**Kick-off: tablet-face reception robot**

Shops and event agencies want a greeter for their counters: a costumed table-top robot with an Android tablet for a face. It turns to passers-by, gestures, hands out leaflets and small samples, and runs surveys. We plan 30 a year.

**Size.** At most 660 mm high with the head level. With the arms parked, its hard parts stay within 350 x 350 mm. Mass 5.5 kg, so that one person carries it.

**Given.** The tablet is 228 x 154 x 8 mm, with sockets on one short edge and keys on the upper long edge. It charges in place and its keys stay usable. A 12 V, 300 W adapter supplies the robot.

**Work.**
- Face visitors up to 120 degrees either side of straight ahead.
- Notice them left, ahead and right, from 30 mm to 4 m.
- Hold 100 g in either hand, 250 mm from the shoulder.
- Read colours with one hand.

**The public.**
- A 5 N push anywhere on the picture, or a 50 N tug on the supply lead, must not tip it.
- It must survive 100 N pressed down on the middle of the brow.
- The edges of the nodding head may press with 15 N at most.
- Gaps between its moving covers are below 4 mm or above 12 mm.
- An attendant can stop it from beyond the arms' reach. After a stop or a power failure, neither head nor arms may drop freely.

**Care.** Indoor use. Attendants dress it in a happi coat without tools or knots. The electronics boards can be reached with the robot upright, using one hand tool.

**Cost.** Aim for 3,000 euros in parts and bought work. We are a small sheet-metal and model-making shop: there is no money for moulds, and one fitter builds each robot.

## Design

**What the public does to it**

The pushes set the base, so I start there. At 5.5 kg the robot weighs 54 N. Eight feet on a 248 mm circle put the nearest tipping line 124 x cos 22.5° = 115 mm from the axis, which gives 6.2 N m. One arm held out on the far side with its load takes off about 1.0 N m. The top of the picture is 638 mm up, so 5.2 / 0.638 = 8 N tips the robot, against the 5 N asked. A slimmer drum 180 mm across, with its feet inset as far, would leave 4.6 N. So the drum is 270 mm across.

The base plate is 2 mm aluminium and weighs 0.3 kg. Steel would put 0.8 kg where it helps, but the tipping sums count on 5.5 kg and can spare it, and the robot would be 0.5 kg too heavy. The hand on the brow, worked out below, loads one post with up to 12.7 / 0.17 + 154 / 4 = 113 N, 30 mm inside the feet. That is 3.4 N m. Over 40 mm of plate, less the post's 6.2 mm hole, it makes 150 N/mm², and the plate yields at about 160. On a guessed width that is too close, so the plate's bending has to be worked out in full. Four hexagon posts carry an aluminium deck, and the deck carries everything that moves. The drum is then only a skin. The supply lead enters 34 mm above the table, so a 50 N tug along the table gives just 1.7 N m.

**Turning without tearing the leads**

A neck alone could cover 120 degrees, but the hands would stay behind. I turn both: the waist by 90 degrees each way and the neck by 60, or 150 together.

The simplest waist stands the torso on a servo's horn. But a hand on the brow, with the head nodded fully forward, presses 127 mm ahead of the axis: 100 N x 0.127 = 12.7 N m across a 20.5 mm horn. The horn also blocks the middle, where the leads should pass. Instead a hollow hub runs in two 6807 bearings whose centres are 23 mm apart. They see 12.7 / 0.023 = 550 N each, against static ratings above 3 kN. The servo below only turns the hub. To bring about 0.12 kg m² to 60 degrees a second in a quarter of a second takes 0.5 N m, and the servo holds 1.0.

Twelve leads rise through the hub. One clamp holds them near the axis on a fixed post, and a second turns with the hub. The loop between them twists but keeps its length. Steel pins end the turn at 95 degrees. The neck has a spur that meets a dog at 65.

**Arms that the servos can hold**

Belts or rods would keep motors out of the arms, but they add parts and fitting time. The cost aim favours fifteen bought bus servos in one case size and two strengths, 3.4 and 1.5 N m at stall, screwed straight to brackets. They hold 1.0 and 0.35 N m.

Each arm swings, lifts, twists, bends, rolls its wrist and grips. It measures 124 + 165 = 289 mm from shoulder to fingertip, and 278 mm to the load between its pads.

- Swing and lift: the stretched arm is an estimated 0.58 N m, and the load adds 0.1 x 9.81 x 0.278 = 0.27. That makes 0.85 against 1.0.
- Elbow and twist: the load gives 0.15, the servos beyond the elbow 0.09, and hand and brackets about 0.10. That is 0.34 against 0.35, which is tight.
- Wrist: the load sits near its axis, so it needs little.
- Grip: 0.35 / 0.039 = 9 N on the pads.

Neck and shoulders share one cartridge: a double-row 3805 bearing in a milled housing, with a turned hub. It keeps tilting loads off the servo. Elbow, grip, lift and nod servos have an idler opposite the horn, so a fork holds them on both sides. The arm brackets are 2 mm aluminium, laser-cut, bent and anodised black. One holder serves four places in each robot.

**A head that may lose power**

The tablet fixes the face at 254 x 162 mm and the head at 260 x 168 mm. A printed cradle holds the tablet on foam, and three flush tongues in the roof press its keys.

The head is nose-heavy, by an estimated 0.23 to 0.55 N m over its nod. A brake would hold it after a stop, but would cost a part and a circuit. An extension spring balances it instead. That lets me limit the nod servo to 0.3 N m while the head moves and to 0.7 once it has arrived. Even 0.7 is only 0.7 / 0.07 = 10 N at the head's lower front edge, since this lies 70 mm ahead of the nod axis at full nod.

Someone leaning on the brow overruns that limit, so a rubber bumper ends the forward nod 43 mm from the axis. It takes (12.7 - 0.7) / 0.043 = 280 N, and a rib in the cradle and a 5 mm ledge in the neck back it. The neck ends in a round trough about the nod axis, which keeps the gap to the head at 2 mm at every nod.

For the arms, the stop relay lays 1 ohm across the servo supply, and the motors brake themselves. The stop button is a desk box on 2 m of lead, since the hands reach 122 + 289 = 411 mm from the axis.

**Skins without moulds**

At 30 a year, moulds for the curved shells are out. Head, chest, back, neck and pedestal top are printed in nylon powder and painted, mostly with 2 mm walls. The drum is a plain cylinder, so 3 mm ABS sheet, cut flat and rolled hot, replaces the largest print. Its rear 92 degrees are a door on four screws, with no lead attached. Frame plates are laser-cut aluminium, and hubs are turned.

Three bought ultrasonic rangers look out through the drum at 0 and 48 degrees to each side. A colour sensor sits on the back of the right hand. Eight servo chains each have a 3 A fuse, for at most two servos at 1.4 A.

**Building and servicing**

The fitter centres the servos, fills the base plate, builds the deck and waist aside, and sets them on the posts. Drum and top follow, then the torso frame, shells, arms and head. The leads come with their plugs on and are plugged into the boards last, through the open back. The coat is open in front and goes on from behind. A ready-tied sash closes it with hook-and-loop tape.

**Check against the brief**

- Height: met, 655 mm level. Tipped fully back, the head reaches 677.
- Footprint: met, 298 mm wide and 316 deep to the end of the supply plug.
- Mass: to be tested. With a steel base plate my estimate would be 6.0 kg; the aluminium one saves 0.8 x (1 - 2.7 / 7.85) = 0.5 kg. That only just gives 5.5, so the first robot must be weighed; the servos alone are 1.03. The collar, the foam lip and the arms' end stops come on top, and their weight must be saved elsewhere.
- Tablet: met, with 0.5 mm of play each side, room for the charging plug, and the keys in reach.
- Supply: met. All servos stalled draw 15 x 1.4 = 21 A, and with the logic about 22.4 of 25 A.
- Facing visitors: met, 150 degrees.
- Noticing visitors and reading colours: the modules are rated for it; coverage between the three rangers is to be tested.
- 100 g at 250 mm: to be tested. On estimate the shoulder holds it at 278 mm with 0.15 N m to spare, but elbow and twist have only 0.01.
- Push and tug: met, 8 N, and 1.7 against 5.2 N m for a tug along the table. Missed for a tug straight up, which can lift the back. A magnetic 25 A plug must replace the screwed one and part at 10 N upward: 10 x (0.115 + 0.15) = 2.7 N m, against 6.2 - 2 x 0.85 - 0.55 = 3.95 with both loaded arms and the head forward. Whether one parts so lightly and stays cool at 25 A is to be tested.
- 100 N on the brow: bumper, rib and ledge are to be tested, once the base plate and the foot of the printed neck have been worked out.
- Nodding head: met at the front and rear edges, 10 N at most. Along the side edges, 40 mm from the nod axis, a steady limit of 0.7 N m would allow 0.7 / 0.04 = 17.5 N. So the controller allows 0.3 while the head moves. With the 0.03 that the spring leaves unbalanced, this is 0.33 / 0.022 = 15 N at 22 mm. It returns to 0.7 only once the head has arrived, since a 5 N push at the top of the picture, 116 mm above the axis, takes 5 x 0.116 = 0.58. Whether the head still nods well is to be tested. Missed nearer than 22 mm, where 10 mm still gives 33 N: a foam lip must yield before 15. The edge travels up to 2 x 22 x sin 20° = 15 mm there and comes within 30 mm of the shoulder, of which 12 must stay free. How thick and how soft the lip can be has to be worked out and tried.
- Gaps: 2.5 mm at the waist, 2 at the trough, and 16 or more under the head, for which the controller cuts the nod as the head turns. Missed at the neck: the opening for its spur is 8 mm wide and its window for the leads 8 mm high, and the coat only partly hides them. A fixed collar in two halves must close both. The window's upper edge is 470 mm above the table, and the nodding head comes down to 473 close behind it, so the collar's room under the head has to be worked out.
- Stop: the button stands out of reach. The spring should hold the head, and an empty arm should sink at 90 degrees a second at most at the shoulder; both to be tested. A loaded arm sinks faster, and its speed must be worked out too.
- Dressing and access: met, with tape for the sash and one hex key for the door.
- Cost: not costed. One servo family, shared brackets, rolled sheet and no moulds serve it, but all parts and bought work must be priced against the 3,000 euros before release.

Some weak spots stay open. Swing, twist and wrist have no hard stops, and their leads hang in free loops, which a runaway servo could wring. These joints need end stops. A straight arm must lift 17 degrees to clear the drum, and the controller sees to that. The grip could pinch with 1.5 / 0.039 = 38 N at stall without its current limit. The controller sets this to 0.35 N m, or 9 N, but must still be made to read it back before it lets the grip move.

**Pinched fingers, wrung leads and a lifted back**

The model that follows still lacks the magnetic plug, the foam lip under the head, the neck's collar and the arms' end stops. All four hold up its release.

design.py (build123d, millimetres) builds the pieces and their assembly, and ends with product, the parts list, where each made piece names the folder of its shop programs. Its other words: bodies: what moves as one, the first standing still; joins: how the copies of a body hold; joints: a tree, each at 0 in the pose drawn; stops: copies that meet at the end of a range; springs: their two ends; cables: drawn only; order: each copy with the way it comes from, and how far; show: about six seconds of the product at work; slings: cloth or cord fast to two bodies; yearly: how many are made in a year; spec: the ratings, loads, sizes and flows of such a product; drives: what moves each axis; tools: tool points with their payload. Part 1 of 4:

FILE: design.py
import math
from bisect import bisect
from functools import cache
from itertools import accumulate

from build123d import *


# ---- Pose, in degrees from the upright robot with hanging arms. Left (+1) and right (-1) are the robot's own.
LEFT, RIGHT = 1, -1
SIDES = {LEFT: "left", RIGHT: "right"}
WAIST, TURN, NOD = -36, -3, -2
POSE = {LEFT: dict(swing=70, lift=19, twist=-23, elbow=75, wrist=0, grip=2), RIGHT: dict(swing=61, lift=39, twist=20, elbow=81, wrist=0, grip=2)}
# Each range is the controller's limit for that joint alone; the controller also keeps the hands off the pedestal, the head and each other. The grip runs 1 degree into its pads.
# The drum is wider than the shoulders: a straight arm clears it from 17 of lift on. The arms are centred with upper arms down and elbows at 90, and parked so with the forearms turned in by 13; the encoders need no homing run.
RANGES = dict(waist=(-90, 90), turn=(-60, 60), nod=(-20, 20), swing=(-30, 150), lift=(0, 90), twist=(-80, 80), elbow=(0, 120), wrist=(-90, 90), grip=(-1, 45))
OVERTRAVEL = 5  # waist and neck meet their end stops so many degrees past the controller's limits, before a hand or a runaway servo can wring their leads
# The head nods less as it turns over a shoulder: at each turn, to either side, the controller allows so much nod, up or down, and goes straight between these points. That leaves a finger 16 to the shell straight ahead, and 17 to 19 when turned.
NOD_BY_TURN = {0: 20, 10: 17, 20: 14, 30: 12, 45: 10, 60: 10}
NOD_TORQUE, GRIP_TORQUE = 0.7, 0.35  # the controller's limits; while the head moves, it allows the nod only 0.3

# ---- Holes and sheet
CLEAR = {2: 2.4, 2.5: 2.9, 3: 3.4}  # ISO 273 medium: the servos are set in line with their bearings before the screws are tightened
CLINCH_HOLE, INSERT_HOLE, INSERT_LENGTH = 4.2, 4, 5
SUNK_HEAD = 6.72  # ISO 10642 M3
LIMITERS = {2: (2.2, 3.5, 3), 3: (3.2, 5, 3)}  # bore, outside and length of the knurled brass sleeves that take a screw's preload through nylon, metal on metal
PILOT, SMALL_PILOT = 2.3, 1.7  # for 2.9 and 2.2 tapping screws
SHEET, BEND_R, PLATE = 2, 2, 3
BEND = SHEET + BEND_R
WALL, PLAY = 2, 0.6  # printed walls, and the gap where a printed piece meets a cut, rolled or printed one
FIT = 0.2  # at each cheek of a fork or holder, so that the servo slides in; the screws draw the cheeks up
PEG_D, PEG_H = 4, 1.5  # printed pegs that place a piece on a plate

# ---- Bus servo: the output turns about Z
SERVO_W, SERVO_D, SERVO_HEAD, SERVO_TAIL = 28.5, 34, 11.25, 35.25
SERVO_SIDE, SERVO_FACE = SERVO_W / 2, SERVO_D / 2
HORN_D, HORN_T, HORN_FACE, HORN_PCD = 20.5, 4, 19, 16  # the servo maker's horn: four M2 on a 16 circle
HORN_PILOT, HORN_PILOT_H, SERVO_SHAFT = 8, 1.5, 6
FORK_PILOT, FORK_SLOT, FORK_HALF = 5, 5.2, HORN_FACE + FIT  # horn and idler each have a pilot, which runs down a slot in the fork's cheek and stops on the axis
SIDE_ROWS, SIDE_PITCH, THREAD_DEPTH = (4, 28), 12, 5  # M2.5 in both sides of the case, on 12 x 24
BACK_GRID = (16, 14)  # M2.5 in the back of a case that has no idler
SOCKET_PITCH, SOCKET_ROW, SOCKET, SOCKET_KEY = 12, 29, (10, 4.5, 5), (3, 2)  # three-pin plugs at 2.5 pitch
THRUST = (20.8, 28, 1.9)  # bore, outside and thickness of the washer that takes knocks off the twist and wrist servos
STRONG_STALL, STALL, STALL_AMPERES = 3.4, 1.5, 1.4  # N m at 350:1 and at 250:1

# ---- Leads
BUS, THIN, WIRE, FINE, CORD, STOP_LEAD = 2.6, 2, 3.4, 1.4, 4.2, 4.5  # diameters; WIRE is 2.5 mm2, and CORD one core of the flat twin supply cord, 4 mm2
CLIP_W, CLIP_T, CLIP_BORE = 14, 1.5, 9
CLIP_EYE = CLIP_T + CLIP_BORE / 2
CLAMP_W, CLAMP_T, TRUNK_CLAMP, NECK_CLAMP = 8, 1.2, 12.7, 6.4  # P-clips of 1/2 and 1/4 inch grip the leads on both sides of the waist and of the neck
CLAMP_EYE = {bore: bore / 2 + CLAMP_T for bore in (TRUNK_CLAMP, NECK_CLAMP)}
CLAMP_SCREW = {bore: eye + 4 for bore, eye in CLAMP_EYE.items()}
# Radius and angle of each lead in one half of the waist's bundle, and in the neck's. From clamp to clamp each bundle wears a braided sleeve, which the clamps squeeze and which is not drawn
TRUNK_LAY, NECK_LAY = [(4.7, -67.5), (2, -45), (4.7, 67.5), (4.7, -22.5), (2, 45), (4.7, 22.5)], [(1.7, 210), (1.6, 90), (1.7, -30)]
FRICTION = 0.04  # what a plug is larger than its socket

# ---- Bearing cartridge of neck and shoulders
BEARING_D, BEARING_OD, BEARING_W = 25, 37, 10  # 3805: two rows in angular contact, which take the tilting moment off the servo
HUB_SEAT, HOUSING_SEAT = BEARING_D + 0.01, BEARING_OD - 0.02  # k5 and N7; the bearing is trapped between the housing's lip and the hub's step
FRAME_FACE = 22  # from the middle of the servo to the face that the housing stands on
HOUSING_D, HOUSING_LIP, HOUSING_BORE, EAR_T, EAR_R, EAR_GRID = 44, 2, 33, 4, 6, (14, 54)
HOUSING_H = HOUSING_LIP + BEARING_W
DOG_R, DOG_W, DOG_ROOT_R = 26, 8, 2  # reach, width and root radius of the housing's two dogs, which end the neck's turn
HUB_FLOOR, HUB_BORE, HUB_STEP_D, HUB_D, HUB_T, HUB_PCD, SPIGOT_D, SPIGOT_H = 2, 21, 28, 40, 5, 32, 24, 1.5
HUB_JOURNAL = FRAME_FACE + HOUSING_H - HORN_FACE
HUB_H = HUB_JOURNAL + 1 + HUB_T
HUB_FACE = HORN_FACE + HUB_H

# ---- Pedestal
DRUM_R, DRUM_WALL, DRUM_TOP, TOP_EDGE_R, TOP_BORE_R = 135, 3, 250, 10, 56
FOOT_D, FOOT_H, FOOT_R, FEET, BASE_T = 20, 6, 124, 8, 2
FLOOR = FOOT_H + BASE_T
DRUM_SEAM = DRUM_TOP - TOP_EDGE_R
POST_AF, POST_GRID, POST_THREAD, POST_PILOT = 8, 120, 14, (6, 1.5)  # hexagon bar, for a spanner
DECK_W, DECK_T, DECK_Z, TOP_SCREW_R, TOP_SCREW_SEAT = 140, 4, 236, 64, 2.5
RANGER_Z, RANGER_ANGLES, RANGER_PITCH, RANGER_HOLE = 38, (-48, 0, 48), 22, 11
RANGER_BOARD, RANGER_EYE, RANGER_SOCKET, RANGER_SCREWS, RANGER_BACK = (45, 20, 1.6), (10, 7), (10, 4.5, 5), 39, 122
RANGER_FEET, RANGER_FEET_R, RANGER_PEGS = 44, 118, (36, 126)
PANEL_W, PANEL_H, PANEL_Y, PANEL_FOOT, PANEL_SCREWS = 124, 58, 114, 18, (80, 12)
PANEL_Z, PANEL_PARTS = 34, {"Inlet": (40, 21), "Main switch": (10, 12), "Fuse holder": (-16, 15), "Stop socket": (-43, 12)}  # x and thread
THREADS = {name: d for name, (_, d) in PANEL_PARTS.items()}
PANEL_HEADS = {"Inlet": [(26, 2), (21, 8)], "Fuse holder": [(18, 2), (14, 10)], "Stop socket": [(15, 2), (12, 8)]}  # steps of diameter and height
PANEL_DEPTHS, TAG_LENGTH, TOGGLE = {"Inlet": 14, "Main switch": 21, "Fuse holder": 36, "Stop socket": 12}, 6, (15, 28)
PANEL_PLUGS = {"Inlet": (34, CORD + 2), "Stop socket": (30, STOP_LEAD / 2 + 1)}  # length, and radius at the lead
# The stop button is a desk unit on 2 m of lead: it stands by the attendant, in view and beyond the arms' reach of 411, and is struck down onto the table
STOP_BOX, STOP_GLAND, STOP_HEAD = (56, 56, 38), (12, 14, 13), [(28, 6), (18, 5), (34, 11)]  # the gland's diameter, length and height; the button's steps of diameter and height
STOP_AT = (40, 236)
NOTCH_W, NOTCH_H = 120, 54
DOOR_HALF, DOOR_GAP = 46, 0.3  # the back of the drum is a door, so many degrees to each side
TAB_ANGLES, TAB_R, TAB_SCREWS, TAB_W, TAB_H = (DOOR_HALF - 180, 180 - DOOR_HALF), 124, 20, 28, 222  # a tab runs up behind each of the two seams
TAB_ROWS, TAB_SPREAD = (20, 210), 3.5  # heights of its screws, and degrees from the seam
STANDOFF_H, BOARD_T, BOARD_R, BOARD_HOLE, BOARD_INSET = 10, 1.6, 2, 3.2, 4.5
BOARDS = {"Power board": ((0, 30), (100, 72)), "Control board": ((0, -50), (90, 62)), "Audio board": ((92, 0), (40, 50))}  # middle and size
CHAINS = {"right wrist": 2, "right twist": 2, "left twist": 2, "left wrist": 2, "right swing": 2, "neck turn": 2, "waist": 1, "left swing": 2}  # the first servo of each chain, and how many it has
PLUGS = {  # the middle of each board's sockets
    "Power board": {"supply": (30, 27), "stop": (-32, 30), "control": (-26.75, -29), "audio": (-9, -32),
                    **{chain: (16 * (k % 4) - 12, -10.5 - 13 * (k // 4)) for k, chain in enumerate(CHAINS)}},
    "Control board": {"power": (-24, 24), "colour": (22, 24), "ranger 1": (-26, -24), "ranger 2": (0, -24), "ranger 3": (26, -24)},
    "Audio board": {"power": (0, 20), "charge": (0, 9), "sound": (13, 9), "speaker": (0, -19)}}
VENT_X, VENT, VENT_PITCH, VENTS = -86, (44, 6), 12, 7

# ---- Waist: a hollow hub in two spaced bearings; the leads rise through it, and the servo under it only turns it
WAIST_BEARING_D, WAIST_BEARING_OD, WAIST_BEARING_W = 35, 47, 7  # 6807
# Each bearing has one tight ring and one that slides, so that nothing is pressed through the balls: the upper one is tight on the hub, the lower one in the housing
UPPER_JOURNAL, UPPER_SEAT = WAIST_BEARING_D + 0.01, WAIST_BEARING_OD + 0.01  # k5 and H7
LOWER_JOURNAL, LOWER_SEAT = WAIST_BEARING_D - 0.02, WAIST_BEARING_OD - 0.02  # g6 and N7
WAIST_RELIEF, SPACER_BORE = WAIST_BEARING_D - 0.4, WAIST_BEARING_D + 0.2
WAIST_HOUSING_D, WAIST_HOUSING_H, WAIST_LAND, WAIST_HOUSING_RISE, WAIST_FLANGE_D, WAIST_FLANGE_PCD = 54, 30, 44, 9, 74, 65
WAIST_HUB_D, WAIST_HUB_BORE, WAIST_STEP_D, WAIST_SPIGOT_D, WAIST_HUB_GRID = 52, 28, 38.5, 31, (40, 16)
WAIST_TAIL, WAIST_WINDOW, WAIST_WINDOW_Z = 31, 20, 14  # the hub's length under the bearings, and the hole in it that the leads and their plugs pass
SPACER_H = WAIST_HOUSING_H - 2 * WAIST_BEARING_W  # as long as the housing's land; the circlip's groove leaves the stack 0.1 of end play, so the bearings have no preload
LINER_BORE, LINER_Y, SADDLE_T, SADDLE_PAD, SADDLE_H, SADDLE_HALF, SADDLE_SCREWS = 16, (9.5, 22), 2.5, 0.2, 24, 76, 62  # the lead guide lines the window; its saddle and its screws reach so many degrees round the hub
BED_R, BED_T, BED_W, GUIDE_CLAMP_Z, CLAMP_BOSS = 12, 3, 16, -28, 9  # the bed that turns the leads down, and the clamp under it
ANCHOR_Y, ANCHOR_W, ANCHOR_SCREWS, ANCHOR_PEGS, ANCHOR_CLAMP_Z = -8, 36, 27, 12, 78  # the lead anchor stands between the boards and holds the bundle on the waist's axis
CIRCLIP_GROOVE, CIRCLIP_GROOVE_W, CIRCLIP_T = 33, 1.6, 1.5  # DIN 471, 35 x 1.5
WAIST_HOUSING_Z = DECK_Z + DECK_T + WAIST_HOUSING_RISE - WAIST_HOUSING_H
WAIST_HUB_H = WAIST_TAIL + WAIST_HOUSING_H + 1 + HUB_T
WAIST_SERVO_Z = WAIST_HOUSING_Z - WAIST_TAIL - HORN_FACE
STOP_PIN_D, STOP_PIN_H, STOP_PIN_R = 7.1, 14, 49  # clinched steel standoffs end the turn: one in the deck and two under the waist plate, all on this radius
TOWER_W, TOWER_Y, TOWER_WALL, TOWER_SCREWS = 39, (-58, -30), 2.5, (29, 12)  # the servo's bracket hangs from the deck in front, clear of the swinging leads

# ---- Torso
WAIST_PLATE, WAIST_PLATE_Z = (136, 70), WAIST_SERVO_Z + HORN_FACE + WAIST_HUB_H
SPINE_Z = WAIST_PLATE_Z + PLATE
DISC_R, DISC_TOP, DISC_H = 118, SPINE_Z + WALL, 7.5  # it runs 2.5 above the pedestal: clear under load, and too narrow for a finger
DISC_SCREWS, DISC_WINDOW = (116, 40), (76, 72)
SHOULDER_Z, SHOULDER_X, HUB_X = 425, 122, 98
SWING_SERVO_X = HUB_X - HUB_FACE
NECK_SERVO_Z, TORSO_TOP = 416, 454  # the head nods clear of the shoulders, however it is turned
SPINE_W, SPINE_FLARE, SPINE_WINDOW, SPINE_FEET, FLANGE_W, FLANGE_Y = 70, (368, 388), (32, 278, 373), 52, 24, 33
DRIVER_HOLE = 7  # in the top flange, over each screw of the foot
SHELL_SCREWS = [(x, z) for x in (-27, 27) for z in (285, 383)]
SHELL_SIDE, SHELL_HUB_HOLE = HUB_X - 1.5, 42
ARM_LEAD, LEAD_HOLE, LEAD_THROAT = (33, SHOULDER_Z - 6), 11, 4  # y and z: the arm's leads leave behind the shoulder, where the arm never swings
NECK_LEAD, SPINE_CLIP, SPINE_CLAMP_Z = 30, (25.5, 345), 392  # where the head's leads leave behind the neck, where the leads are held, and where the head's are gripped
SPEAKER_Z, SPEAKER_Y, SPEAKER_W, SPEAKER_SCREWS = 342, 66, 50, 42
# Rows of the shaped pieces: height, half width, half depth, fullness (2 is an ellipse) and depth of the folds
WAIST_R = 80
TORSO_ROWS = [(DISC_TOP, WAIST_R, WAIST_R, 2, 0), (300, WAIST_R, WAIST_R, 2, 0), (335, WAIST_R, WAIST_R, 2, 0), (362, 90, 80, 2.3, 0), (388, 103, 78, 2.6, 0), (418, 106, 71, 2.9, 0),
              (439, 106, 56, 3, 0), (448, 104, 46, 3, 0), (TORSO_TOP, 100, 38, 3, 0)]

# ---- Neck and head; the head's sizes count from the nod axis
NOD_Z, NECK_D, NECK_BASE, FORK_T, FORK_R = 522, 40, LIMITERS[3][2], 4, 12
NECK_Z = NECK_SERVO_Z + HUB_FACE
SPUR_R, SPUR_DROP, SPUR_RISE, SPUR_GAP = (23, 28), 11, (6, 15), 1  # a spur on the neck's foot reaches down through the chest shell, and runs between the housing's dogs
HEAD_W, HEAD_FRONT, HEAD_BACK, HEAD_LOW, HEAD_HIGH, HEAD_EDGE_R = 260, -87, 99, -35, 133, 12
BROW, NAPE, BROW_R, NAPE_R, CHIN_R = 26, 62, 100, 34, 16  # the roof is flat for BROW, and falls to NAPE at the back
GUARD_R, GUARD_TOP, GUARD_GAP, GUARD_LEDGE = 50, -14, 2, 12  # the neck ends in a trough about the nod axis: the gap to the head is the same at every nod, too narrow for a finger
GUARD_HALF = FORK_HALF + FORK_T
OPENING_FRONT, HEAD_SHIFT = -60, 11  # the head goes over the trough so far back, and the cradle's chin then closes the opening
# The head's leads lie still in a window that is as wide as the neck's turn, and rise through a grommet on its axis: a turn only twists them
NECK_WINDOW, NECK_WINDOW_Z, NECK_EYE, NECK_CLAMP_AT = (10, 8), 10, 16, (-18.5, 30)  # width at each end of the turn and height; its middle; the grommet's hole; y and z of the clamp's seat
# A spring from the neck's trough to the roof's beam carries the nose-heavy head: it pulls 5 to 17 N and meets the head's 0.23 to 0.55 N m within 0.03, so that the head stays where it is without power
SPRING_WIRE, SPRING_D, SPRING_FREE, SPRING_LOW, SPRING_HIGH = 1, 8, 77, (42, -12), (25, 83)  # y and z of its eyes on the neck and in the head
LUG_T, LUG_R, LUG_HOLE = 3, 4.5, 3.4  # the lugs that it hooks into
BUMPER_D, BUMPER_H, BUMPER_Y, CHIN_WALL = 10, 3, -43, 3  # this rubber foot ends the nod forward
CHIN_RIB, LEDGE_T = (4, 108, 8), 5  # thickness, top and depth at the top of the rib that backs the bumper, and thickness of the neck's ledge that it lands on: they carry a hand that leans on the brow
FACE, FACE_T, FACE_WINDOW, FACE_SCREWS = (254, 162), 3, (214, 142), (242, 146)
FACE_Z = (HEAD_LOW + HEAD_HIGH) / 2
TABLET, TABLET_R, DISPLAY, DISPLAY_RISE = (228, 154, 8), 10, (180, 127), 4
PAD, PAD_GRID, PAD_T, PAD_ROOM = (24, 16), (160, 110), 3, 2  # the foam is squeezed by a third
TABLET_SOCKETS = {"Charging plug": (0, (6.9, 1.9), 5), "Sound plug": (-20, 3.5, 14)}  # micro-USB and 3.5 mm jack: height, section and depth
ANGLE_PLUG = (8, 11, 18)
KEYS, KEY, MICROPHONE_X, SOUND_PORT = (-84, -60, -46), (10, 2.4, 0.5), -72, 2.5  # power, louder and softer, and the microphone, on the tablet's upper edge
TONGUE, TONGUE_SLOT, NUB_D, NUB_GAP = (8, 26), 0.8, 4, 0.4  # a flush tongue in the roof presses each key: 1.2 of travel takes 3 N, at 0.7 % of strain
KEY_Y = HEAD_FRONT + FACE_T + TABLET[2] / 2
CRADLE_T, CRADLE_RIM, CRADLE_SCREWS = 3, 1.5, (243, 90)
CRADLE_Y = HEAD_FRONT + FACE_T + TABLET[2] + PAD_ROOM + CRADLE_T  # its back
BROW_RIB, BROW_SCREWS = (3, 110, 127), [(x, 70) for x in (-66, 0, 66)]  # thickness, lower edge and floor of the key tongues' notches; the cradle is screwed to the rib and props the brow
HAT_W, HAT_H, HAT_LOW, HAT_SCREWS = 100, 60, -2, (128, 46)  # the head plate
HAT_Z = HAT_LOW + HAT_H / 2
HAT_WINDOW = (52, 32)
BULKHEAD_Y, BULKHEAD_T, BULKHEAD_TOP, PILLAR, PILLAR_RIB = SERVO_SIDE + SHEET, 3, 80, (27, 45), 14  # two pillars and a beam carry the roof on the head plate, behind the nod axis
PILLAR_SCREWS, PILLAR_Z = (70, 24), 16
HATCH, HATCH_OPENING, HATCH_SCREWS, HATCH_Z = (120, 56), (92, 42), (106, 42), 15

# ---- Arms
UPPER_ARM, TWIST_SERVO, HOLDER_REACH = 124, 58, 47
ELBOW_REACH, ELBOW_W, SHOULDER_W, CHEEK_R = 32, 28, 34, 12
WRIST = ELBOW_REACH + SERVO_FACE + HORN_FACE
JAW_W, JAW_TIP, JAW_ROOT, JAW_T, JAW_BACK, JAW_TIP_T = 50, 50, 21, 5, 19, 14  # from the grip axis
JAW_PAD, JAW_PAD_T = (44, 22), 1.5
SENSOR, SENSOR_COVER, SENSOR_SCREWS, SENSOR_Z = (14, 14, 1.6), (28, 20, 6.7), 21.5, 16
SENSOR_GAP = 0.3  # the cover bears on the board, not on the palm
SENSOR_SOCKET, SENSOR_PLUG = (7, 4, 2.9), (5, 5, 2)  # four pins at 1.0 pitch

# ---- Costume
CLOTH, BAND = 1, 1.5
COAT_ROWS = [(305, WAIST_R, WAIST_R, 2, 0), (322, WAIST_R, WAIST_R, 2, 0), (335, WAIST_R + 1, WAIST_R + 1, 2, 0), (347, 94, 85, 2.2, 5), (368, 104, 85, 2.4, 5), (393, 108, 82, 2.6, 3), (420, 110, 74, 2.9, 1),
             (441, 112, 58, 3, 0), (453, 111, 46, 3, 0), (456, 100, 41, 2.8, 0), (457, 66, 39.5, 2.4, 0), (458.5, 44, 38.5, 2.2, 0), (474, 40, 35, 2.2, 0)]
SKIRT_ROWS = [(180, 152, 152, 2, 5), (222, 143, 143, 2, 4), (244, 140, 140, 2, 3), (256, 135, 135, 2, 2), (265, 120, 120, 2, 4), (276, 100, 100, 2, 6), (290, 85, 85, 2, 3), (299, WAIST_R, WAIST_R, 2, 0),
              (312, WAIST_R, WAIST_R, 2, 0), (334, WAIST_R, WAIST_R, 2, 0)]
FOLDS, COAT_SEAM, COAT_HEM, COAT_TOP, COAT_GAP = 11, 314, 263, 464, 17
SKIRT_GAP, SKIRT_LAP = 20, 6  # the coat is open from collar to hem; the left side lies over the right
ALLOWANCE = 10  # for seams and hems, all round each panel's flat pattern
COLLAR_W, LAPEL_TOP, LAPEL_LEAN, LAPEL_TILT, LAPEL_LENGTH, LAPEL_CROSS = 38, (13, 474), 12, 10, 133, 410
TAILS = {LEFT: dict(top=(-2, 299), lean=38, length=114, flap=105), RIGHT: dict(top=(-8, 299), lean=46, length=104, flap=60)}
SASH_Z, SASH_H = 300, 28
SASH_R = WAIST_R + 2 * CLOTH
# The sash opens at the back, where one end laps over the other on hook-and-loop tape; knot and ends are sewn to its front
SASH_LAP, SASH_RAMP, SASH_RAMP_R, FASTENER = 36, 20, 12, (30, 25, 2)  # degrees of the lap and of the ramp up to it, and the ramp's radius; the tape's degrees, width and thickness
SASH_LAP_R = SASH_R + BAND + FASTENER[2]
SASH_ENDS = [dict(top=(8, 318), lean=50, length=90), dict(top=(8, 318), lean=60, length=84)]
SASH_END_W, KNOT_ANGLE, KNOT_R, KNOT_Z, KNOT_LEAN = 17, 5, 86.4, 324, 12
KNOT_ROWS, KNOT_EYE = [(0, 8, 16, 2, 0), (5, 14, 24, 2.2, 2), (10, 11, 20, 2.2, 4), (15, 5, 10, 2, 2)], 5
SLEEVE_SWING, SLEEVE_ARCH = 68, 8
SLEEVES = {LEFT: dict(cuff=84, top=(160, -29), bottom=(134, 123), width=34, cap=64, sag=21), RIGHT: dict(cuff=72, top=(174, -21), bottom=(208, 120), width=34, cap=58, sag=15)}
HEADBAND_BACK, HEADBAND_LOW, HEADBAND_HIGH, HEADBAND_R = 64, (88, 76), (126, 91), (2, 14)  # at the front and at the back
CROWN_R = 16  # across the brow the band rises to the roof, with round corners


# ================================================================ Helpers
LOW, HIGH = (Align.CENTER, Align.CENTER, Align.MIN), (Align.CENTER, Align.CENTER, Align.MAX)


def grid(a, b):
    return [(x * a / 2, y * b / 2) for x in (-1, 1) for y in (-1, 1)]


def circle_of(pcd, start=45):
    return [(pcd / 2 * math.cos(math.radians(start + 90 * k)), pcd / 2 * math.sin(math.radians(start + 90 * k))) for k in range(4)]


HORN_HOLES, HUB_HOLES, EAR_HOLES = circle_of(HORN_PCD), circle_of(HUB_PCD), grid(*EAR_GRID)
SIDE_HOLES = [(row, k * SIDE_PITCH / 2) for row in SIDE_ROWS for k in (-1, 1)]  # toward the tail, and along the output
WAIST_HUB_HOLES, WAIST_FLANGE_HOLES = grid(*WAIST_HUB_GRID), circle_of(WAIST_FLANGE_PCD)
TOWER_HOLES = [(x, y + sum(TOWER_Y) / 2 - 2) for x, y in grid(*TOWER_SCREWS)]
TOWER_PEGS = [(s * (TOWER_W / 2 - TOWER_WALL), TOWER_Y[1] - TOWER_WALL) for s in (-1, 1)]

STOP_PIN_ANGLE = math.radians(RANGES["waist"][1] + OVERTRAVEL) + 2 * math.asin(STOP_PIN_D / 2 / STOP_PIN_R)
DECK_PIN, PLATE_PINS = (0, -STOP_PIN_R), [(s * STOP_PIN_R * math.sin(STOP_PIN_ANGLE), -STOP_PIN_R * math.cos(STOP_PIN_ANGLE)) for s in (-1, 1)]


def facing(origin, z, x=None):
    return Plane(origin, x_dir=x, z_dir=z).location


def seat(origin, output, tail):
    """The place of a servo: its middle on the joint's axis, the way that its horn faces and the way that its tail points."""
    return facing(origin, output, Vector(output).cross(Vector(tail)))


def flange(at, out, up, width, height):
    """A right-angle bend and its leg. The bend starts at a point of the sheet's outer face, runs toward out and folds toward up."""
    with BuildPart() as leg:
        with BuildSketch(Plane(at, x_dir=out, z_dir=Vector(out).cross(Vector(up)))):
            with BuildLine():
                RadiusArc((0, 0), (BEND, BEND), -BEND)
                Polyline((BEND, BEND), (BEND, height), (BEND_R, height), (BEND_R, BEND))
                RadiusArc((BEND_R, BEND), (0, SHEET), BEND_R)
                Line((0, SHEET), (0, 0))
            make_face()
        extrude(amount=width / 2, both=True)
    return leg.part


def channel(inside, width, height, corner):
    """A U of sheet: the web lies on z = 0 and the cheeks rise at both ends of X."""
    flat = inside - 2 * BEND_R
    with BuildPart() as u:
        Box(flat, width, SHEET, align=LOW)
        for s in (-1, 1):
            add(flange((s * flat / 2, 0, 0), (s, 0, 0), (0, 0, 1), width, height))
        fillet(u.edges().filter_by(Axis.X).group_by(Axis.Z)[-1], corner)
    return u.part


def pilot_slot(width):
    """The way of a horn's pilot into a cheek: it comes from +Y through a flared mouth, and stops at the origin."""
    r, flare = width / 2, CHEEK_R - 3
    with BuildSketch() as slot:
        Circle(r)
        Polygon((-r, 0), (r, 0), (r, flare), (r + 2, flare + 4), (-r - 2, flare + 4), (-r, flare), align=None)
    return slot.sketch


def eased(rows, count):
    """Rows at even steps along a smooth curve that is guided by the given ones."""
    for _ in range(3):
        rows = [rows[0], *(tuple(u + (v - u) * f for u, v in zip(a, b)) for a, b in zip(rows, rows[1:]) for f in (0.25, 0.75)), rows[-1]]
    run = [0, *accumulate(math.dist(a[:3], b[:3]) for a, b in zip(rows, rows[1:]))]
    spots = [(min(bisect(run, s := run[-1] * k / (count - 1)), len(run) - 1), s) for k in range(count)]
    return [tuple(u + (v - u) * (s - run[i - 1]) / (run[i] - run[i - 1]) for u, v in zip(rows[i - 1], rows[i])) for i, s in spots]


def ring_of(row, points=48, folds=FOLDS):
    """The points round one row; folds stand out from it, and fade at the front."""
    z, a, b, n, depth = row
    ring = []
    for k in range(points):
        t = 2 * math.pi * k / points
        c, s = math.sin(t), math.cos(t)
        full = (abs(c) ** n + abs(s) ** n) ** (-1 / n)
        fold = depth * (1 + math.cos(folds * t)) / 2 * (1 - max(-s, 0) ** 8)
        ring.append(Vector((a * full + fold) * c, (b * full + fold) * s, z))
    return ring


def lofted(rings, grow=0, ends=((0, 0, 1), (0, 0, 1))):
    """A smooth solid through closed rings of points, grown along its normals. ends: the normals of its two flat ends."""
    last, count = len(rings) - 1, len(rings[0])
    normals = [[(ring[(k + 1) % count] - ring[k - 1]).cross(rings[min(i + 1, last)][k] - rings[max(i - 1, 0)][k]).normalized() for k in range(count)] for i, ring in enumerate(rings)]
    middle = sum(rings[last], Vector()) / count
    outward = math.copysign(grow, grow * sum(n.dot(p - middle) for n, p in zip(normals[last], rings[last])))
    for i, end in zip((0, last), map(Vector, ends)):
        normals[i] = [flat / flat.length**2 for flat in (n - end * n.dot(end) for n in normals[i])]
    grown = [[p + n * outward for p, n in zip(ring, ways)] for ring, ways in zip(rings, normals)]
    if ends[0] == ends[1]:
        return Solid.make_loft([Wire([Edge.make_spline(ring, periodic=True, parameters=list(range(count + 1)))]) for ring in grown])
    threads = [Wire([Edge.make_spline(list(line), parameters=list(range(last + 1)))]) for line in zip(*grown)]  # rings that fan out are lofted round, from the seam to the seam
    side = Shell.make_loft(threads[count // 2:] + threads[:count // 2 + 1]).face()
    return Solid(Shell([side, *(Face(Wire([rim])) for rim in side.edges() if rim.is_closed)]))


def span(x, y, z):
    """The box between two values on each axis."""
    return Solid.make_box(*(abs(b - a) for a, b in (x, y, z)), Plane((min(x), min(y), min(z))))


# ================================================================ Standard and bought parts
def make_screw(d, length, head_d, head_h, style="button"):
    """A screw that bears on z = 0, with its hexagon socket or cross recess."""
    r, tip = head_d / 2, 0.8 * d if style == "pan" else 0.12 * d
    heads = {"cap": [(r, 0), (r, 0.9 * head_h), (r - 0.1 * head_h, head_h)], "button": [(r, 0), (r, 0.15 * head_h), (0.4 * r, head_h)],
             "pan": [(r, 0), (r, 0.55 * head_h), (0.65 * r, head_h)], "sunk": [(r, 0)]}
    top, neck = (0, -head_h) if style == "sunk" else (head_h, 0)
    outline = [(0, -length), (0.1 * d if style == "pan" else d / 2 - tip, -length), (d / 2, tip - length), (d / 2, neck), *heads[style], (0, top)]
    with BuildPart() as screw:
        with BuildSketch(Plane.XZ):
            with BuildLine():
                if style == "button":
                    Polyline(*outline[-2:], *outline[:-2])
                    RadiusArc(outline[-3], outline[-2], -1.1 * r)
                else:
                    Polyline(*outline, close=True)
            make_face()
        revolve(axis=Axis.Z)
        with BuildSketch(Plane.XY.offset(top)):
            if style == "pan":
                Rectangle(d, 0.25 * d)
                Rectangle(0.25 * d, d)
            else:
                RegularPolygon(0.31 * d, 6, major_radius=False)
        extrude(amount=-0.55 * head_h, mode=Mode.SUBTRACT)
    return screw.part


def make_bush(bore, *steps):
    """A round part with a bore, from steps of (diameter, from z, to z): clinch nuts, standoffs, inserts and bearing rings."""
    with BuildPart() as bush:
        for d, z0, z1 in steps:
            with BuildSketch(Plane.XY.offset(z0)):
                Circle(d / 2)
                Circle(bore / 2, mode=Mode.SUBTRACT)
            extrude(amount=z1 - z0)
    return bush.part


def make_nut(d, across, high):
    with BuildPart() as nut:
        with BuildSketch():
            RegularPolygon(across / 2, 6, major_radius=False, rotation=30)
            Circle(d / 2, mode=Mode.SUBTRACT)
        extrude(amount=high)
    return nut.part


def make_stud(length):
    with BuildPart() as stud:
        Cylinder(3 / 2, length, align=LOW)
        chamfer(stud.edges().sort_by(Axis.Z)[-1], 0.36)
    return stud.part


def make_circlip():
    with BuildPart() as clip:
        with BuildSketch():
            Circle(CIRCLIP_GROOVE / 2 + 3.5)
            Circle(CIRCLIP_GROOVE / 2, mode=Mode.SUBTRACT)
            Rectangle(2, CIRCLIP_GROOVE, align=(Align.CENTER, Align.MAX), mode=Mode.SUBTRACT)
        extrude(amount=-CIRCLIP_T)
    return clip.part


def make_grommet(hole):
    """It is slit, and goes round leads that have their plugs on."""
    with BuildPart() as grommet:
        add(make_bush(hole - 3, (hole + 3, -WALL - 1, -WALL), (hole, -WALL, 0), (hole + 3, 0, 1)))
        Box(0.2, hole, hole, align=(Align.CENTER, Align.MIN, Align.CENTER), mode=Mode.SUBTRACT)
    return grommet.part


def make_limiter(d):
    """The screw's head bears on z = 0. Its knurl is left off"""
    bore, outside, long = LIMITERS[d]
    return make_bush(bore, (outside, -long, 0))


def make_clamp(bore):
    """A P-clip on z = 0: the leads run along Y through its eye, and its screw draws its two legs shut."""
    with BuildPart() as clamp:
        with BuildSketch(Plane.XZ):
            Rectangle(CLAMP_SCREW[bore] + CLAMP_W / 2, 2 * CLAMP_T, align=Align.MIN)
            with Locations((0, CLAMP_EYE[bore])):
                Circle(CLAMP_EYE[bore])
                Circle(bore / 2, mode=Mode.SUBTRACT)
        extrude(amount=CLAMP_W / 2, both=True)
        with Locations((CLAMP_SCREW[bore], 0)):
            Hole(CLEAR[3] / 2)
    return clamp.part


def make_spring(length):
    """Along Z, between the middles of two lugs' holes. Each of its open hooks bears on the rim of its hole; its coils are drawn as a tube"""
    r, bore = (SPRING_D - SPRING_WIRE) / 2, SPRING_D / 2 - SPRING_WIRE
    middle = LUG_HOLE / 2 + math.sqrt(bore**2 - LUG_T**2 / 4)
    with BuildPart() as spring:
        add(make_bush(2 * bore, (SPRING_D, middle + 2, length - middle - 2)))
        for z, out in ((middle, -1), (length - middle, 1)):
            with BuildSketch(Plane((out * r, 0, z), z_dir=(0, 0, 1))):
                Circle(SPRING_WIRE / 2 - 0.01)
            revolve(axis=Axis((0, 0, z), (0, -1, 0)), revolution_arc=170)
            with Locations((out * r, 0, z - out * 1.5)):
                Cylinder(SPRING_WIRE / 2 - 0.01, 3)
    return spring.part


def make_foot(d, high):
    with BuildPart() as foot:
        Cone(0.42 * d, d / 2, high, align=HIGH)
    return foot.part


def make_servo_case(idler):
    with BuildPart() as case:
        with BuildSketch(Plane.XY.offset(-SERVO_FACE)):
            with Locations((0, (SERVO_HEAD - SERVO_TAIL) / 2)):
                RectangleRounded(SERVO_W, SERVO_HEAD + SERVO_TAIL, 2.5)
        extrude(amount=SERVO_D)
        chamfer(case.edges().group_by(Axis.Z)[0] + case.edges().group_by(Axis.Z)[-1], 0.6)
        for z in (-10, 10):  # the seams of its three-part case
            with BuildSketch(Plane.XY.offset(z)):
                with Locations((0, (SERVO_HEAD - SERVO_TAIL) / 2)):
                    Rectangle(2 * SERVO_W, 2 * SERVO_TAIL)
                    RectangleRounded(SERVO_W - 0.8, SERVO_HEAD + SERVO_TAIL - 0.8, 2.1, mode=Mode.SUBTRACT)
            extrude(amount=0.25, both=True, mode=Mode.SUBTRACT)
        for s in (-1, 1) if idler else (1,):
            with Locations(facing((0, 0, s * SERVO_FACE), (0, 0, s))):
                CounterBoreHole(SERVO_SHAFT / 2 + 0.03, HORN_D / 2 + 0.2, HORN_T - (HORN_FACE - SERVO_FACE) + 0.1, SERVO_FACE if idler else HORN_T + 0.2)
        with Locations(*[facing((s * SERVO_SIDE, -row, z), (s, 0, 0)) for s in (-1, 1) for row, z in SIDE_HOLES]):
            Hole(2.5 / 2, THREAD_DEPTH)
        if not idler:
            with Locations(*[facing((x, y, -SERVO_FACE), (0, 0, -1)) for x, y in grid(*BACK_GRID)]):
                Hole(2.5 / 2, THREAD_DEPTH)
        with BuildSketch(Plane.XY.offset(-SERVO_FACE)):  # two keyed sockets of the daisy chain
            with Locations(*[(s * SOCKET_PITCH / 2, -SOCKET_ROW) for s in (-1, 1)]):
                Rectangle(*SOCKET[:2])
                with Locations((0, SOCKET[1] / 2)):
                    Rectangle(*SOCKET_KEY)
        extrude(amount=SOCKET[2], mode=Mode.SUBTRACT)
    return case.part


def make_servo_output(idler):
    with BuildPart() as output:
        with BuildSketch(Plane.XY.offset(HORN_FACE)):
            Circle(HORN_D / 2)
            with Locations(*HORN_HOLES):
                Circle(1, mode=Mode.SUBTRACT)
        extrude(amount=-HORN_T)
        chamfer(output.edges().group_by(Axis.Z)[-1].sort_by(SortBy.LENGTH)[-1], 0.6)
        with Locations((0, 0, HORN_FACE)):
            Cylinder(SERVO_SHAFT / 2, HORN_FACE if idler else HORN_T + 2, align=HIGH)
            Cylinder((FORK_PILOT if idler else HORN_PILOT) / 2 - 0.03, HORN_PILOT_H, align=LOW)
        chamfer(output.edges().sort_by(Axis.Z)[-1], 0.3)
        if idler:
            mirror(about=Plane.XY)
    return output.part


def make_plug(socket):
    """Its nose is z = 0; it stands a little proud of its socket, for the fingers."""
    with BuildPart() as plug:
        with BuildSketch():
            Rectangle(socket[0] + FRICTION, socket[1] + FRICTION)
            with Locations((0, socket[1] / 2)):
                Rectangle(*SOCKET_KEY)
            Circle(BUS / 2 + 0.1, mode=Mode.SUBTRACT)
        extrude(amount=-socket[2] - 1)
    return plug.part


def socket_section(section, more=0):
    return Circle((section + more) / 2) if isinstance(section, float) else Rectangle(*(v + more for v in section))


def make_angle_plug(name):
    """The tablet's edge is z = 0; the nose points to -Z and the lead leaves toward -Y."""
    (_, section, depth), (high, wide, long) = TABLET_SOCKETS[name], ANGLE_PLUG
    with BuildPart() as plug:
        with BuildSketch():
            with Locations((0, (TABLET[2] - 1 - long) / 2)):
                RectangleRounded(wide, long, 2)
        extrude(amount=high)
        with BuildSketch() as nose:
            add(socket_section(section, FRICTION))
        extrude(nose.sketch, amount=-depth)
    return plug.part


def make_panel_plug(name):
    """Its ring screws onto its socket's nose, which begins at z = 0."""
    (d, deep), (long, tail) = PANEL_HEADS[name][1], PANEL_PLUGS[name]
    with BuildPart() as plug:
        with BuildSketch(Plane.XZ):
            Polygon((d / 2, 0), (d / 2 + 2, 0), (d / 2 + 2, 12), (d / 2 - 1, 12), (d / 2 - 1, long - 8), (tail, long), (0, long), (0, deep), (d / 2, deep), align=None)
        revolve(axis=Axis.Z)
    return plug.part


def make_stop_box():
    """It stands on z = 0, with its gland toward -X."""
    (w, d, high), (gland, long, z) = STOP_BOX, STOP_GLAND
    with BuildPart() as box:
        with BuildSketch():
            RectangleRounded(w, d, 6)
        extrude(amount=high)
        fillet(box.edges().group_by(Axis.Z)[-1], 2)
        with Locations(facing((-w / 2, 0, z), (-1, 0, 0))):
            Cylinder(gland / 2, long, align=LOW)
    return box.part


def make_stop_button():
    with BuildPart() as button:
        for (across, high), z in zip(STOP_HEAD, accumulate([0] + [h for _, h in STOP_HEAD])):
            with Locations((0, 0, z)):
                Cylinder(across / 2, high, align=LOW)
        fillet(button.edges().sort_by(Axis.Z)[-1], 5)
    return button.part


def make_clip():
    """It sticks on z = 0, and the leads run along Y through its eye."""
    with BuildPart() as clip:
        Box(CLIP_W, CLIP_W, CLIP_T, align=LOW)
        with BuildSketch(Plane.XZ):
            with Locations((0, CLIP_EYE)):
                Circle(CLIP_BORE / 2 + 1.2)
                Circle(CLIP_BORE / 2 - 0.1, mode=Mode.SUBTRACT)
                Rectangle(1.5, CLIP_BORE, align=(Align.CENTER, Align.MIN), mode=Mode.SUBTRACT)
        extrude(amount=3, both=True)
    return clip.part


def make_ranger():
    """Board on z = 0, with its two transducers in front and its keyed socket behind."""
    with BuildPart() as ranger:
        Box(*RANGER_BOARD, align=LOW)
        with Locations(*[(s * RANGER_PITCH / 2, 0, RANGER_BOARD[2]) for s in (-1, 1)]):
            Cylinder(RANGER_EYE[0] / 2, RANGER_EYE[1], align=LOW)
        with Locations(*[(s * RANGER_PITCH / 2, 0, RANGER_BOARD[2] + RANGER_EYE[1]) for s in (-1, 1)]):
            Hole(RANGER_EYE[0] / 2 - 1, 0.5)
        with Locations(*[(s * RANGER_SCREWS / 2, 0) for s in (-1, 1)]):
            Hole(CLEAR[2] / 2)
        Box(RANGER_SOCKET[0] + 2, RANGER_SOCKET[1] + 4, RANGER_SOCKET[2] + 2, align=HIGH)
        with BuildSketch(Plane.XY.offset(-2)):
            Rectangle(*RANGER_SOCKET[:2])
            with Locations((0, RANGER_SOCKET[1] / 2)):
                Rectangle(*SOCKET_KEY)
        extrude(amount=-RANGER_SOCKET[2], mode=Mode.SUBTRACT)
    return ranger.part


def make_panel_part(name):
    """A part for a round hole in the panel, whose face is z = 0: its thread, its head from steps of (diameter, height), and two solder tags."""
    d, head, behind = THREADS[name], PANEL_HEADS[name], PANEL_DEPTHS[name]
    with BuildPart() as part:
        Cylinder(d / 2, behind, align=HIGH)
        for (across, high), z in zip(head, accumulate([0] + [h for _, h in head])):
            with Locations((0, 0, z)):
                Cylinder(across / 2, high, align=LOW)
        fillet(part.edges().sort_by(Axis.Z)[-1], 1)
        with Locations(*[(0, s * 3, -behind) for s in (-1, 1)]):
            Box(4.8, 0.8, TAG_LENGTH, align=HIGH)
    return part.part


def make_toggle():
    """It goes in from behind the panel, whose face is z = 0, and its nut is in front."""
    d, behind = THREADS["Main switch"], PANEL_DEPTHS["Main switch"]
    with BuildPart() as switch:
        with Locations((0, 0, -SHEET)):
            Box(*TOGGLE, behind - SHEET, align=HIGH)
            Cylinder(d / 2, 10, align=LOW)
        with Locations(Pos(0, 0, 5) * Rot(-12, 0, 0)):
            Cone(1.8, 2.5, 14, align=LOW)
        with Locations(*[(0, s * 3, -behind) for s in (-1, 1)]):
            Box(6.3, 0.8, TAG_LENGTH, align=HIGH)
    return switch.part


def make_speaker():
    with BuildPart() as speaker:
        with BuildSketch():
            RectangleRounded(SPEAKER_W, SPEAKER_W, 4)
            with Locations(*grid(SPEAKER_SCREWS, SPEAKER_SCREWS)):
                Circle(CLEAR[3] / 2, mode=Mode.SUBTRACT)
        extrude(amount=-2)
        with Locations((0, 0, -2)):
            Cone(13, 23, 8, align=HIGH)
            Cylinder(13, 16, align=HIGH)
        Cone(7, 21, 6, align=HIGH, mode=Mode.SUBTRACT)
    return speaker.part


def tablet_socket(name):
    return facing((TABLET[0] / 2, TABLET_SOCKETS[name][0], -TABLET[2] / 2), (1, 0, 0), (0, 1, 0))


def make_tablet():
    """Its glass is z = 0; the front camera is at the -X end, the sockets at the other, and keys and microphone on the +Y edge."""
    with BuildPart() as tablet:
        with BuildSketch():
            RectangleRounded(*TABLET[:2], TABLET_R)
        extrude(amount=-TABLET[2])
        fillet(tablet.edges().group_by(Axis.Z)[0], 2)
        with Locations((0, DISPLAY_RISE)):
            Box(*DISPLAY, 2, align=HIGH, mode=Mode.SUBTRACT)
        with Locations((-DISPLAY[0] / 2 - 9, 0)):
            Hole(1.5, 0.5)
        with Locations(*[facing((x, TABLET[1] / 2, -TABLET[2] / 2), (0, 1, 0), (1, 0, 0)) for x in KEYS]):
            Box(*KEY, align=LOW)
        with Locations(facing((MICROPHONE_X, TABLET[1] / 2, -TABLET[2] / 2), (0, 1, 0))):
            Hole(0.5, 1)
        for name, (_, section, depth) in TABLET_SOCKETS.items():
            with BuildSketch(Plane(tablet_socket(name))) as socket:
                add(socket_section(section))
            extrude(socket.sketch, amount=-depth, mode=Mode.SUBTRACT)
    return tablet.part


def make_display():
    with BuildPart() as display:
        with Locations((0, DISPLAY_RISE)):
            Box(*DISPLAY, 2, align=HIGH)
    return display.part


def make_colour_sensor():
    """Its socket opens toward +Y."""
    with BuildPart() as sensor:
        Box(*SENSOR, align=LOW)
        with Locations((0, 0, SENSOR[2])):
            Box(3, 3, 1.2, align=LOW)
        with Locations((0, (SENSOR[1] - SENSOR_SOCKET[1]) / 2, SENSOR[2])):
            Box(*SENSOR_SOCKET, align=LOW)
        with Locations(SENSOR_PLUG_AT):
            Box(*SENSOR_PLUG, mode=Mode.SUBTRACT)
    return sensor.part


SENSOR_PLUG_AT = (0, SENSOR[1] / 2 - 0.5, SENSOR[2] + SENSOR_SOCKET[2] / 2)


def make_sensor_plug():
    with BuildPart() as plug:
        Box(SENSOR_PLUG[0] + FRICTION, SENSOR_PLUG[1], SENSOR_PLUG[2] + FRICTION)
    return plug.part


# ================================================================ Bearing cartridge
def make_housing():
    """Neck and shoulders share it; only the neck uses its dogs."""
    with BuildPart() as housing:
        with BuildSketch() as ears:
            Polygon(*housing_outline(), align=None)
            fillet(ears.vertices().filter_by(lambda v: abs(v.Y) > 1), EAR_R)
            fillet(ears.vertices().filter_by(lambda v: abs(v.Y) < 1), DOG_R)
        extrude(amount=EAR_T)
        with BuildSketch() as boss:
            Circle(DOG_R)
            Rectangle(3 * DOG_R, DOG_W, mode=Mode.INTERSECT)
            Circle(HOUSING_D / 2)
            fillet(boss.vertices().sort_by_distance((0, 0, 0))[:4], DOG_ROOT_R)
        extrude(amount=HOUSING_H)
        with Locations((0, 0, HOUSING_H)):
            CounterBoreHole(HOUSING_BORE / 2, HOUSING_SEAT / 2, BEARING_W)
        chamfer(housing.faces().sort_by(Axis.Z)[-1].inner_wires().edges(), 0.5)
        with Locations(*EAR_HOLES):
            Hole(CLEAR[3] / 2)
    return housing.part


def housing_outline():
    """Corners of the flange before they are rounded: its flanks lean in by 26 degrees from the dogs to the ears."""
    lean, y = math.radians(26), EAR_GRID[1] / 2 + EAR_R
    wide = DOG_R / math.cos(lean)
    x = wide - y * math.tan(lean)
    return [(wide, 0), (x, y), (-x, y), (-wide, 0), (-x, -y), (x, -y)]


HUB_OUTSIDE = [(HUB_SEAT / 2 - 0.5, 0), (HUB_SEAT / 2, 0.5), (HUB_SEAT / 2, HUB_JOURNAL), (HUB_STEP_D / 2, HUB_JOURNAL), (HUB_STEP_D / 2, HUB_H - HUB_T), (HUB_D / 2 - 0.3, HUB_H - HUB_T), (HUB_D / 2, HUB_H - HUB_T + 0.3),
               (HUB_D / 2, HUB_H - 0.3), (HUB_D / 2 - 0.3, HUB_H), (SPIGOT_D / 2, HUB_H), (SPIGOT_D / 2, HUB_H + SPIGOT_H - 0.3), (SPIGOT_D / 2 - 0.3, HUB_H + SPIGOT_H)]


def make_hub():
    with BuildPart() as hub:
        with BuildSketch(Plane.XZ):
            Polygon((HORN_PILOT / 2, 0), *HUB_OUTSIDE, (HUB_BORE / 2, HUB_H + SPIGOT_H), (HUB_BORE / 2, HUB_FLOOR), (HORN_PILOT / 2, HUB_FLOOR), align=None)
        revolve(axis=Axis.Z)
        with Locations(*HORN_HOLES):
            Hole(CLEAR[2] / 2)
        with Locations(*HUB_HOLES):
            Hole(3 / 2)
    return hub.part


# ================================================================ Waist
WAIST_FLANGE_Z = WAIST_HOUSING_H - WAIST_HOUSING_RISE
WAIST_HOUSING_OUTSIDE = [(WAIST_HOUSING_D / 2 - 0.5, 0), (WAIST_HOUSING_D / 2, 0.5), (WAIST_HOUSING_D / 2, WAIST_FLANGE_Z), (WAIST_FLANGE_D / 2 - 0.3, WAIST_FLANGE_Z), (WAIST_FLANGE_D / 2, WAIST_FLANGE_Z + 0.3),
                         (WAIST_FLANGE_D / 2, WAIST_FLANGE_Z + EAR_T - 0.3), (WAIST_FLANGE_D / 2 - 0.3, WAIST_FLANGE_Z + EAR_T), (WAIST_HOUSING_D / 2, WAIST_FLANGE_Z + EAR_T),
                         (WAIST_HOUSING_D / 2, WAIST_HOUSING_H - 0.5), (WAIST_HOUSING_D / 2 - 0.5, WAIST_HOUSING_H)]

def waist_seat(d):
    """A bearing's seat, from the housing's end inward."""
    return [(d / 2 + 0.5, 0), (d / 2, 0.5), (d / 2, WAIST_BEARING_W), (WAIST_LAND / 2, WAIST_BEARING_W)]


def make_waist_housing():
    """The lower bearing is pressed in and the upper one slides in, each up to the land between them; its barrel centres it in the deck."""
    with BuildPart() as housing:
        with BuildSketch(Plane.XZ):
            Polygon(*WAIST_HOUSING_OUTSIDE, *[(r, WAIST_HOUSING_H - z) for r, z in waist_seat(UPPER_SEAT)], *waist_seat(LOWER_SEAT)[::-1], align=None)
        revolve(axis=Axis.Z)
        with Locations(*WAIST_FLANGE_HOLES):
            Hole(CLEAR[3] / 2)
    return housing.part


WAIST_TAIL_R, WAIST_STEP_Z, SPACER_Z = WAIST_BEARING_D / 2 - 0.15, WAIST_TAIL + WAIST_HOUSING_H, WAIST_TAIL + WAIST_BEARING_W
# The hub's outside, from the horn up. The relief ends 1 inside the spacer, which centres on what is left of the two journals
WAIST_HUB_TAIL = [(WAIST_TAIL_R - 0.5, 0), (WAIST_TAIL_R, 0.5), (WAIST_TAIL_R, WAIST_TAIL), (LOWER_JOURNAL / 2, WAIST_TAIL + 0.6)]
WAIST_HUB_RELIEF = [(LOWER_JOURNAL / 2, SPACER_Z + 1), (WAIST_RELIEF / 2, SPACER_Z + 2), (WAIST_RELIEF / 2, SPACER_Z + SPACER_H - 2), (UPPER_JOURNAL / 2, SPACER_Z + SPACER_H - 1)]
WAIST_HUB_STEP = [(UPPER_JOURNAL / 2, WAIST_STEP_Z), (WAIST_STEP_D / 2, WAIST_STEP_Z), (WAIST_STEP_D / 2, WAIST_HUB_H - HUB_T), (WAIST_HUB_D / 2 - 0.3, WAIST_HUB_H - HUB_T), (WAIST_HUB_D / 2, WAIST_HUB_H - HUB_T + 0.3)]
WAIST_HUB_TOP = [(WAIST_HUB_D / 2, WAIST_HUB_H - 0.3), (WAIST_HUB_D / 2 - 0.3, WAIST_HUB_H), (WAIST_SPIGOT_D / 2, WAIST_HUB_H), (WAIST_SPIGOT_D / 2, WAIST_HUB_H + SPIGOT_H - 0.3), (WAIST_SPIGOT_D / 2 - 0.3, WAIST_HUB_H + SPIGOT_H)]


def saddle_screws(radius, z=0):
    return [Rot(0, 0, s * SADDLE_SCREWS) * facing((0, radius, z), (0, 1, 0)) for s in (-1, 1)]


def make_waist_hub():
    """Its floor lies on the servo's horn. Its step stands on the upper bearing, and a circlip under the lower one carries the pedestal when the robot is lifted."""
    top = WAIST_HUB_H + SPIGOT_H
    with BuildPart() as hub:
        with BuildSketch(Plane.XZ):
            Polygon((HORN_PILOT / 2, 0), *WAIST_HUB_TAIL, *WAIST_HUB_RELIEF, *WAIST_HUB_STEP, *WAIST_HUB_TOP,
                    (WAIST_HUB_BORE / 2 + 0.5, top), (WAIST_HUB_BORE / 2, top - 0.5), (WAIST_HUB_BORE / 2, HUB_FLOOR), (HORN_PILOT / 2, HUB_FLOOR), align=None)
            with Locations((CIRCLIP_GROOVE / 2, WAIST_TAIL)):
                Rectangle(2, CIRCLIP_GROOVE_W, align=(Align.MIN, Align.MAX), mode=Mode.SUBTRACT)
        revolve(axis=Axis.Z)
        with Locations(facing((0, WAIST_BEARING_D / 2, WAIST_WINDOW_Z), (0, 1, 0))):
            Hole(WAIST_WINDOW / 2, WAIST_BEARING_D / 2)
        with Locations(*saddle_screws(WAIST_TAIL_R, WAIST_WINDOW_Z)):
            Hole(2.5 / 2, THREAD_DEPTH)
        with Locations(*HORN_HOLES):
            Hole(CLEAR[2] / 2)
        with Locations(*WAIST_HUB_HOLES):
            Hole(3 / 2)
    return hub.part


def make_waist_spacer():
    """It stands between the two inner rings."""
    with BuildPart() as spacer:
        Cylinder(WAIST_STEP_D / 2, SPACER_H, align=LOW)
        Hole(SPACER_BORE / 2)
        chamfer(spacer.edges().filter_by(GeomType.CIRCLE).group_by(SortBy.RADIUS)[0], 0.3)
    return spacer.part


BED_CENTRE = (LINER_Y[1], -LINER_BORE / 2 - BED_R)
GUIDE_CLAMP = facing((0, BED_CENTRE[0] + BED_R, GUIDE_CLAMP_Z), (0, 1, 0), (-1, 0, 0))


def make_lead_guide():
    """Built about the middle of the hub's window, which it lines: both mouths of its bore are round, and the leads go on over its bed to a clamp that turns with the hub."""
    liner, bore, (inner, outer), (y, z) = WAIST_WINDOW / 2 - FIT, LINER_BORE / 2, LINER_Y, BED_CENTRE
    with BuildPart() as guide:
        with BuildSketch(Plane.XZ.rotated((0, 0, 90 - SADDLE_HALF))):  # the saddle
            with Locations((WAIST_TAIL_R, 0)):
                Rectangle(SADDLE_T, SADDLE_H, align=(Align.MIN, Align.CENTER))
        revolve(axis=Axis.Z, revolution_arc=2 * SADDLE_HALF)
        with Locations(*saddle_screws(WAIST_TAIL_R + SADDLE_T + SADDLE_PAD)):
            Cylinder(3.5, 1.5, align=HIGH)
            Hole(CLEAR[2.5] / 2, THREAD_DEPTH)
        with BuildSketch(Plane.YZ):  # the bed
            with BuildLine():
                RadiusArc((y, z + BED_R), (y + BED_R, z), BED_R)
                Polyline((y + BED_R, z), (y + BED_R, GUIDE_CLAMP_Z), (y + BED_R - BED_T, GUIDE_CLAMP_Z), (y + BED_R - BED_T, z))
                RadiusArc((y + BED_R - BED_T, z), (y, z + BED_R - BED_T), BED_T - BED_R)
                Polyline((y, z + BED_R - BED_T), (WAIST_TAIL_R + FIT, z + BED_R - BED_T), (WAIST_TAIL_R + FIT, z + BED_R), (y, z + BED_R))
            make_face()
        extrude(amount=BED_W / 2, both=True)
        with BuildSketch(Plane(GUIDE_CLAMP)):
            with Locations((-BED_W / 2, 0)):
                RectangleRounded(BED_W / 2 + CLAMP_SCREW[TRUNK_CLAMP] + 5, CLAMP_W + 2, 2, align=(Align.MIN, Align.CENTER))
        extrude(amount=-CLAMP_BOSS)
        with Locations(GUIDE_CLAMP * Pos(CLAMP_SCREW[TRUNK_CLAMP], 0)):
            Hole(PILOT / 2, CLAMP_BOSS)
        with Locations(facing((0, outer, 0), (0, 1, 0))):
            Cylinder(liner - 1, outer, align=HIGH, mode=Mode.SUBTRACT)
        with BuildSketch() as wall:  # the liner
            with Locations((bore, inner)):
                Rectangle(liner - bore, outer - inner, align=Align.MIN)
            fillet(wall.vertices().group_by(Axis.X)[0], 1.5)
        revolve(axis=Axis.Y)
    return guide.part


ANCHOR_CLAMP = facing((0, ANCHOR_Y, ANCHOR_CLAMP_Z - FLOOR), (0, 1, 0), (-1, 0, 0))
ANCHOR_HOLES, ANCHOR_PEG_HOLES = ([(s * pitch / 2, ANCHOR_Y - CLAMP_BOSS / 2) for s in (-1, 1)] for pitch in (ANCHOR_SCREWS, ANCHOR_PEGS))


def make_lead_anchor():
    """Built about the drum's axis: a ribbed post on the base plate. Its clamp takes the leads' twist and weight off the boards' plugs."""
    top, foot = ANCHOR_CLAMP_Z - FLOOR + CLAMP_W / 2 + 1, 10
    with BuildPart() as anchor:
        with BuildSketch(Plane.XZ.offset(-ANCHOR_Y)) as face:
            Rectangle(ANCHOR_W, top, align=(Align.CENTER, Align.MIN))
            fillet(face.vertices().group_by(Axis.Y)[-1], 3)
        extrude(amount=CLAMP_BOSS)
        fillet(anchor.faces().sort_by(Axis.Y)[-1].edges().filter_by(lambda e: e.center().Z > 1), 1)
        with BuildSketch(Plane.XZ.offset(WALL - ANCHOR_Y)):
            with Locations((0, foot)):
                RectangleRounded(ANCHOR_W - 2 * WALL, top - 2 * foot, 3, align=(Align.CENTER, Align.MIN))
        extrude(amount=CLAMP_BOSS, mode=Mode.SUBTRACT)
        with Locations(ANCHOR_CLAMP * Pos(CLAMP_SCREW[TRUNK_CLAMP], 0), *[facing((x, y, 0), (0, 0, -1)) for x, y in ANCHOR_HOLES]):
            Hole(PILOT / 2, CLAMP_BOSS)
        with Locations(*[facing((x, y, 0), (0, 0, -1)) for x, y in ANCHOR_PEG_HOLES]):
            Cone(PEG_D / 2, PEG_D / 2 - 0.3, PEG_H, align=LOW)
    return anchor.part
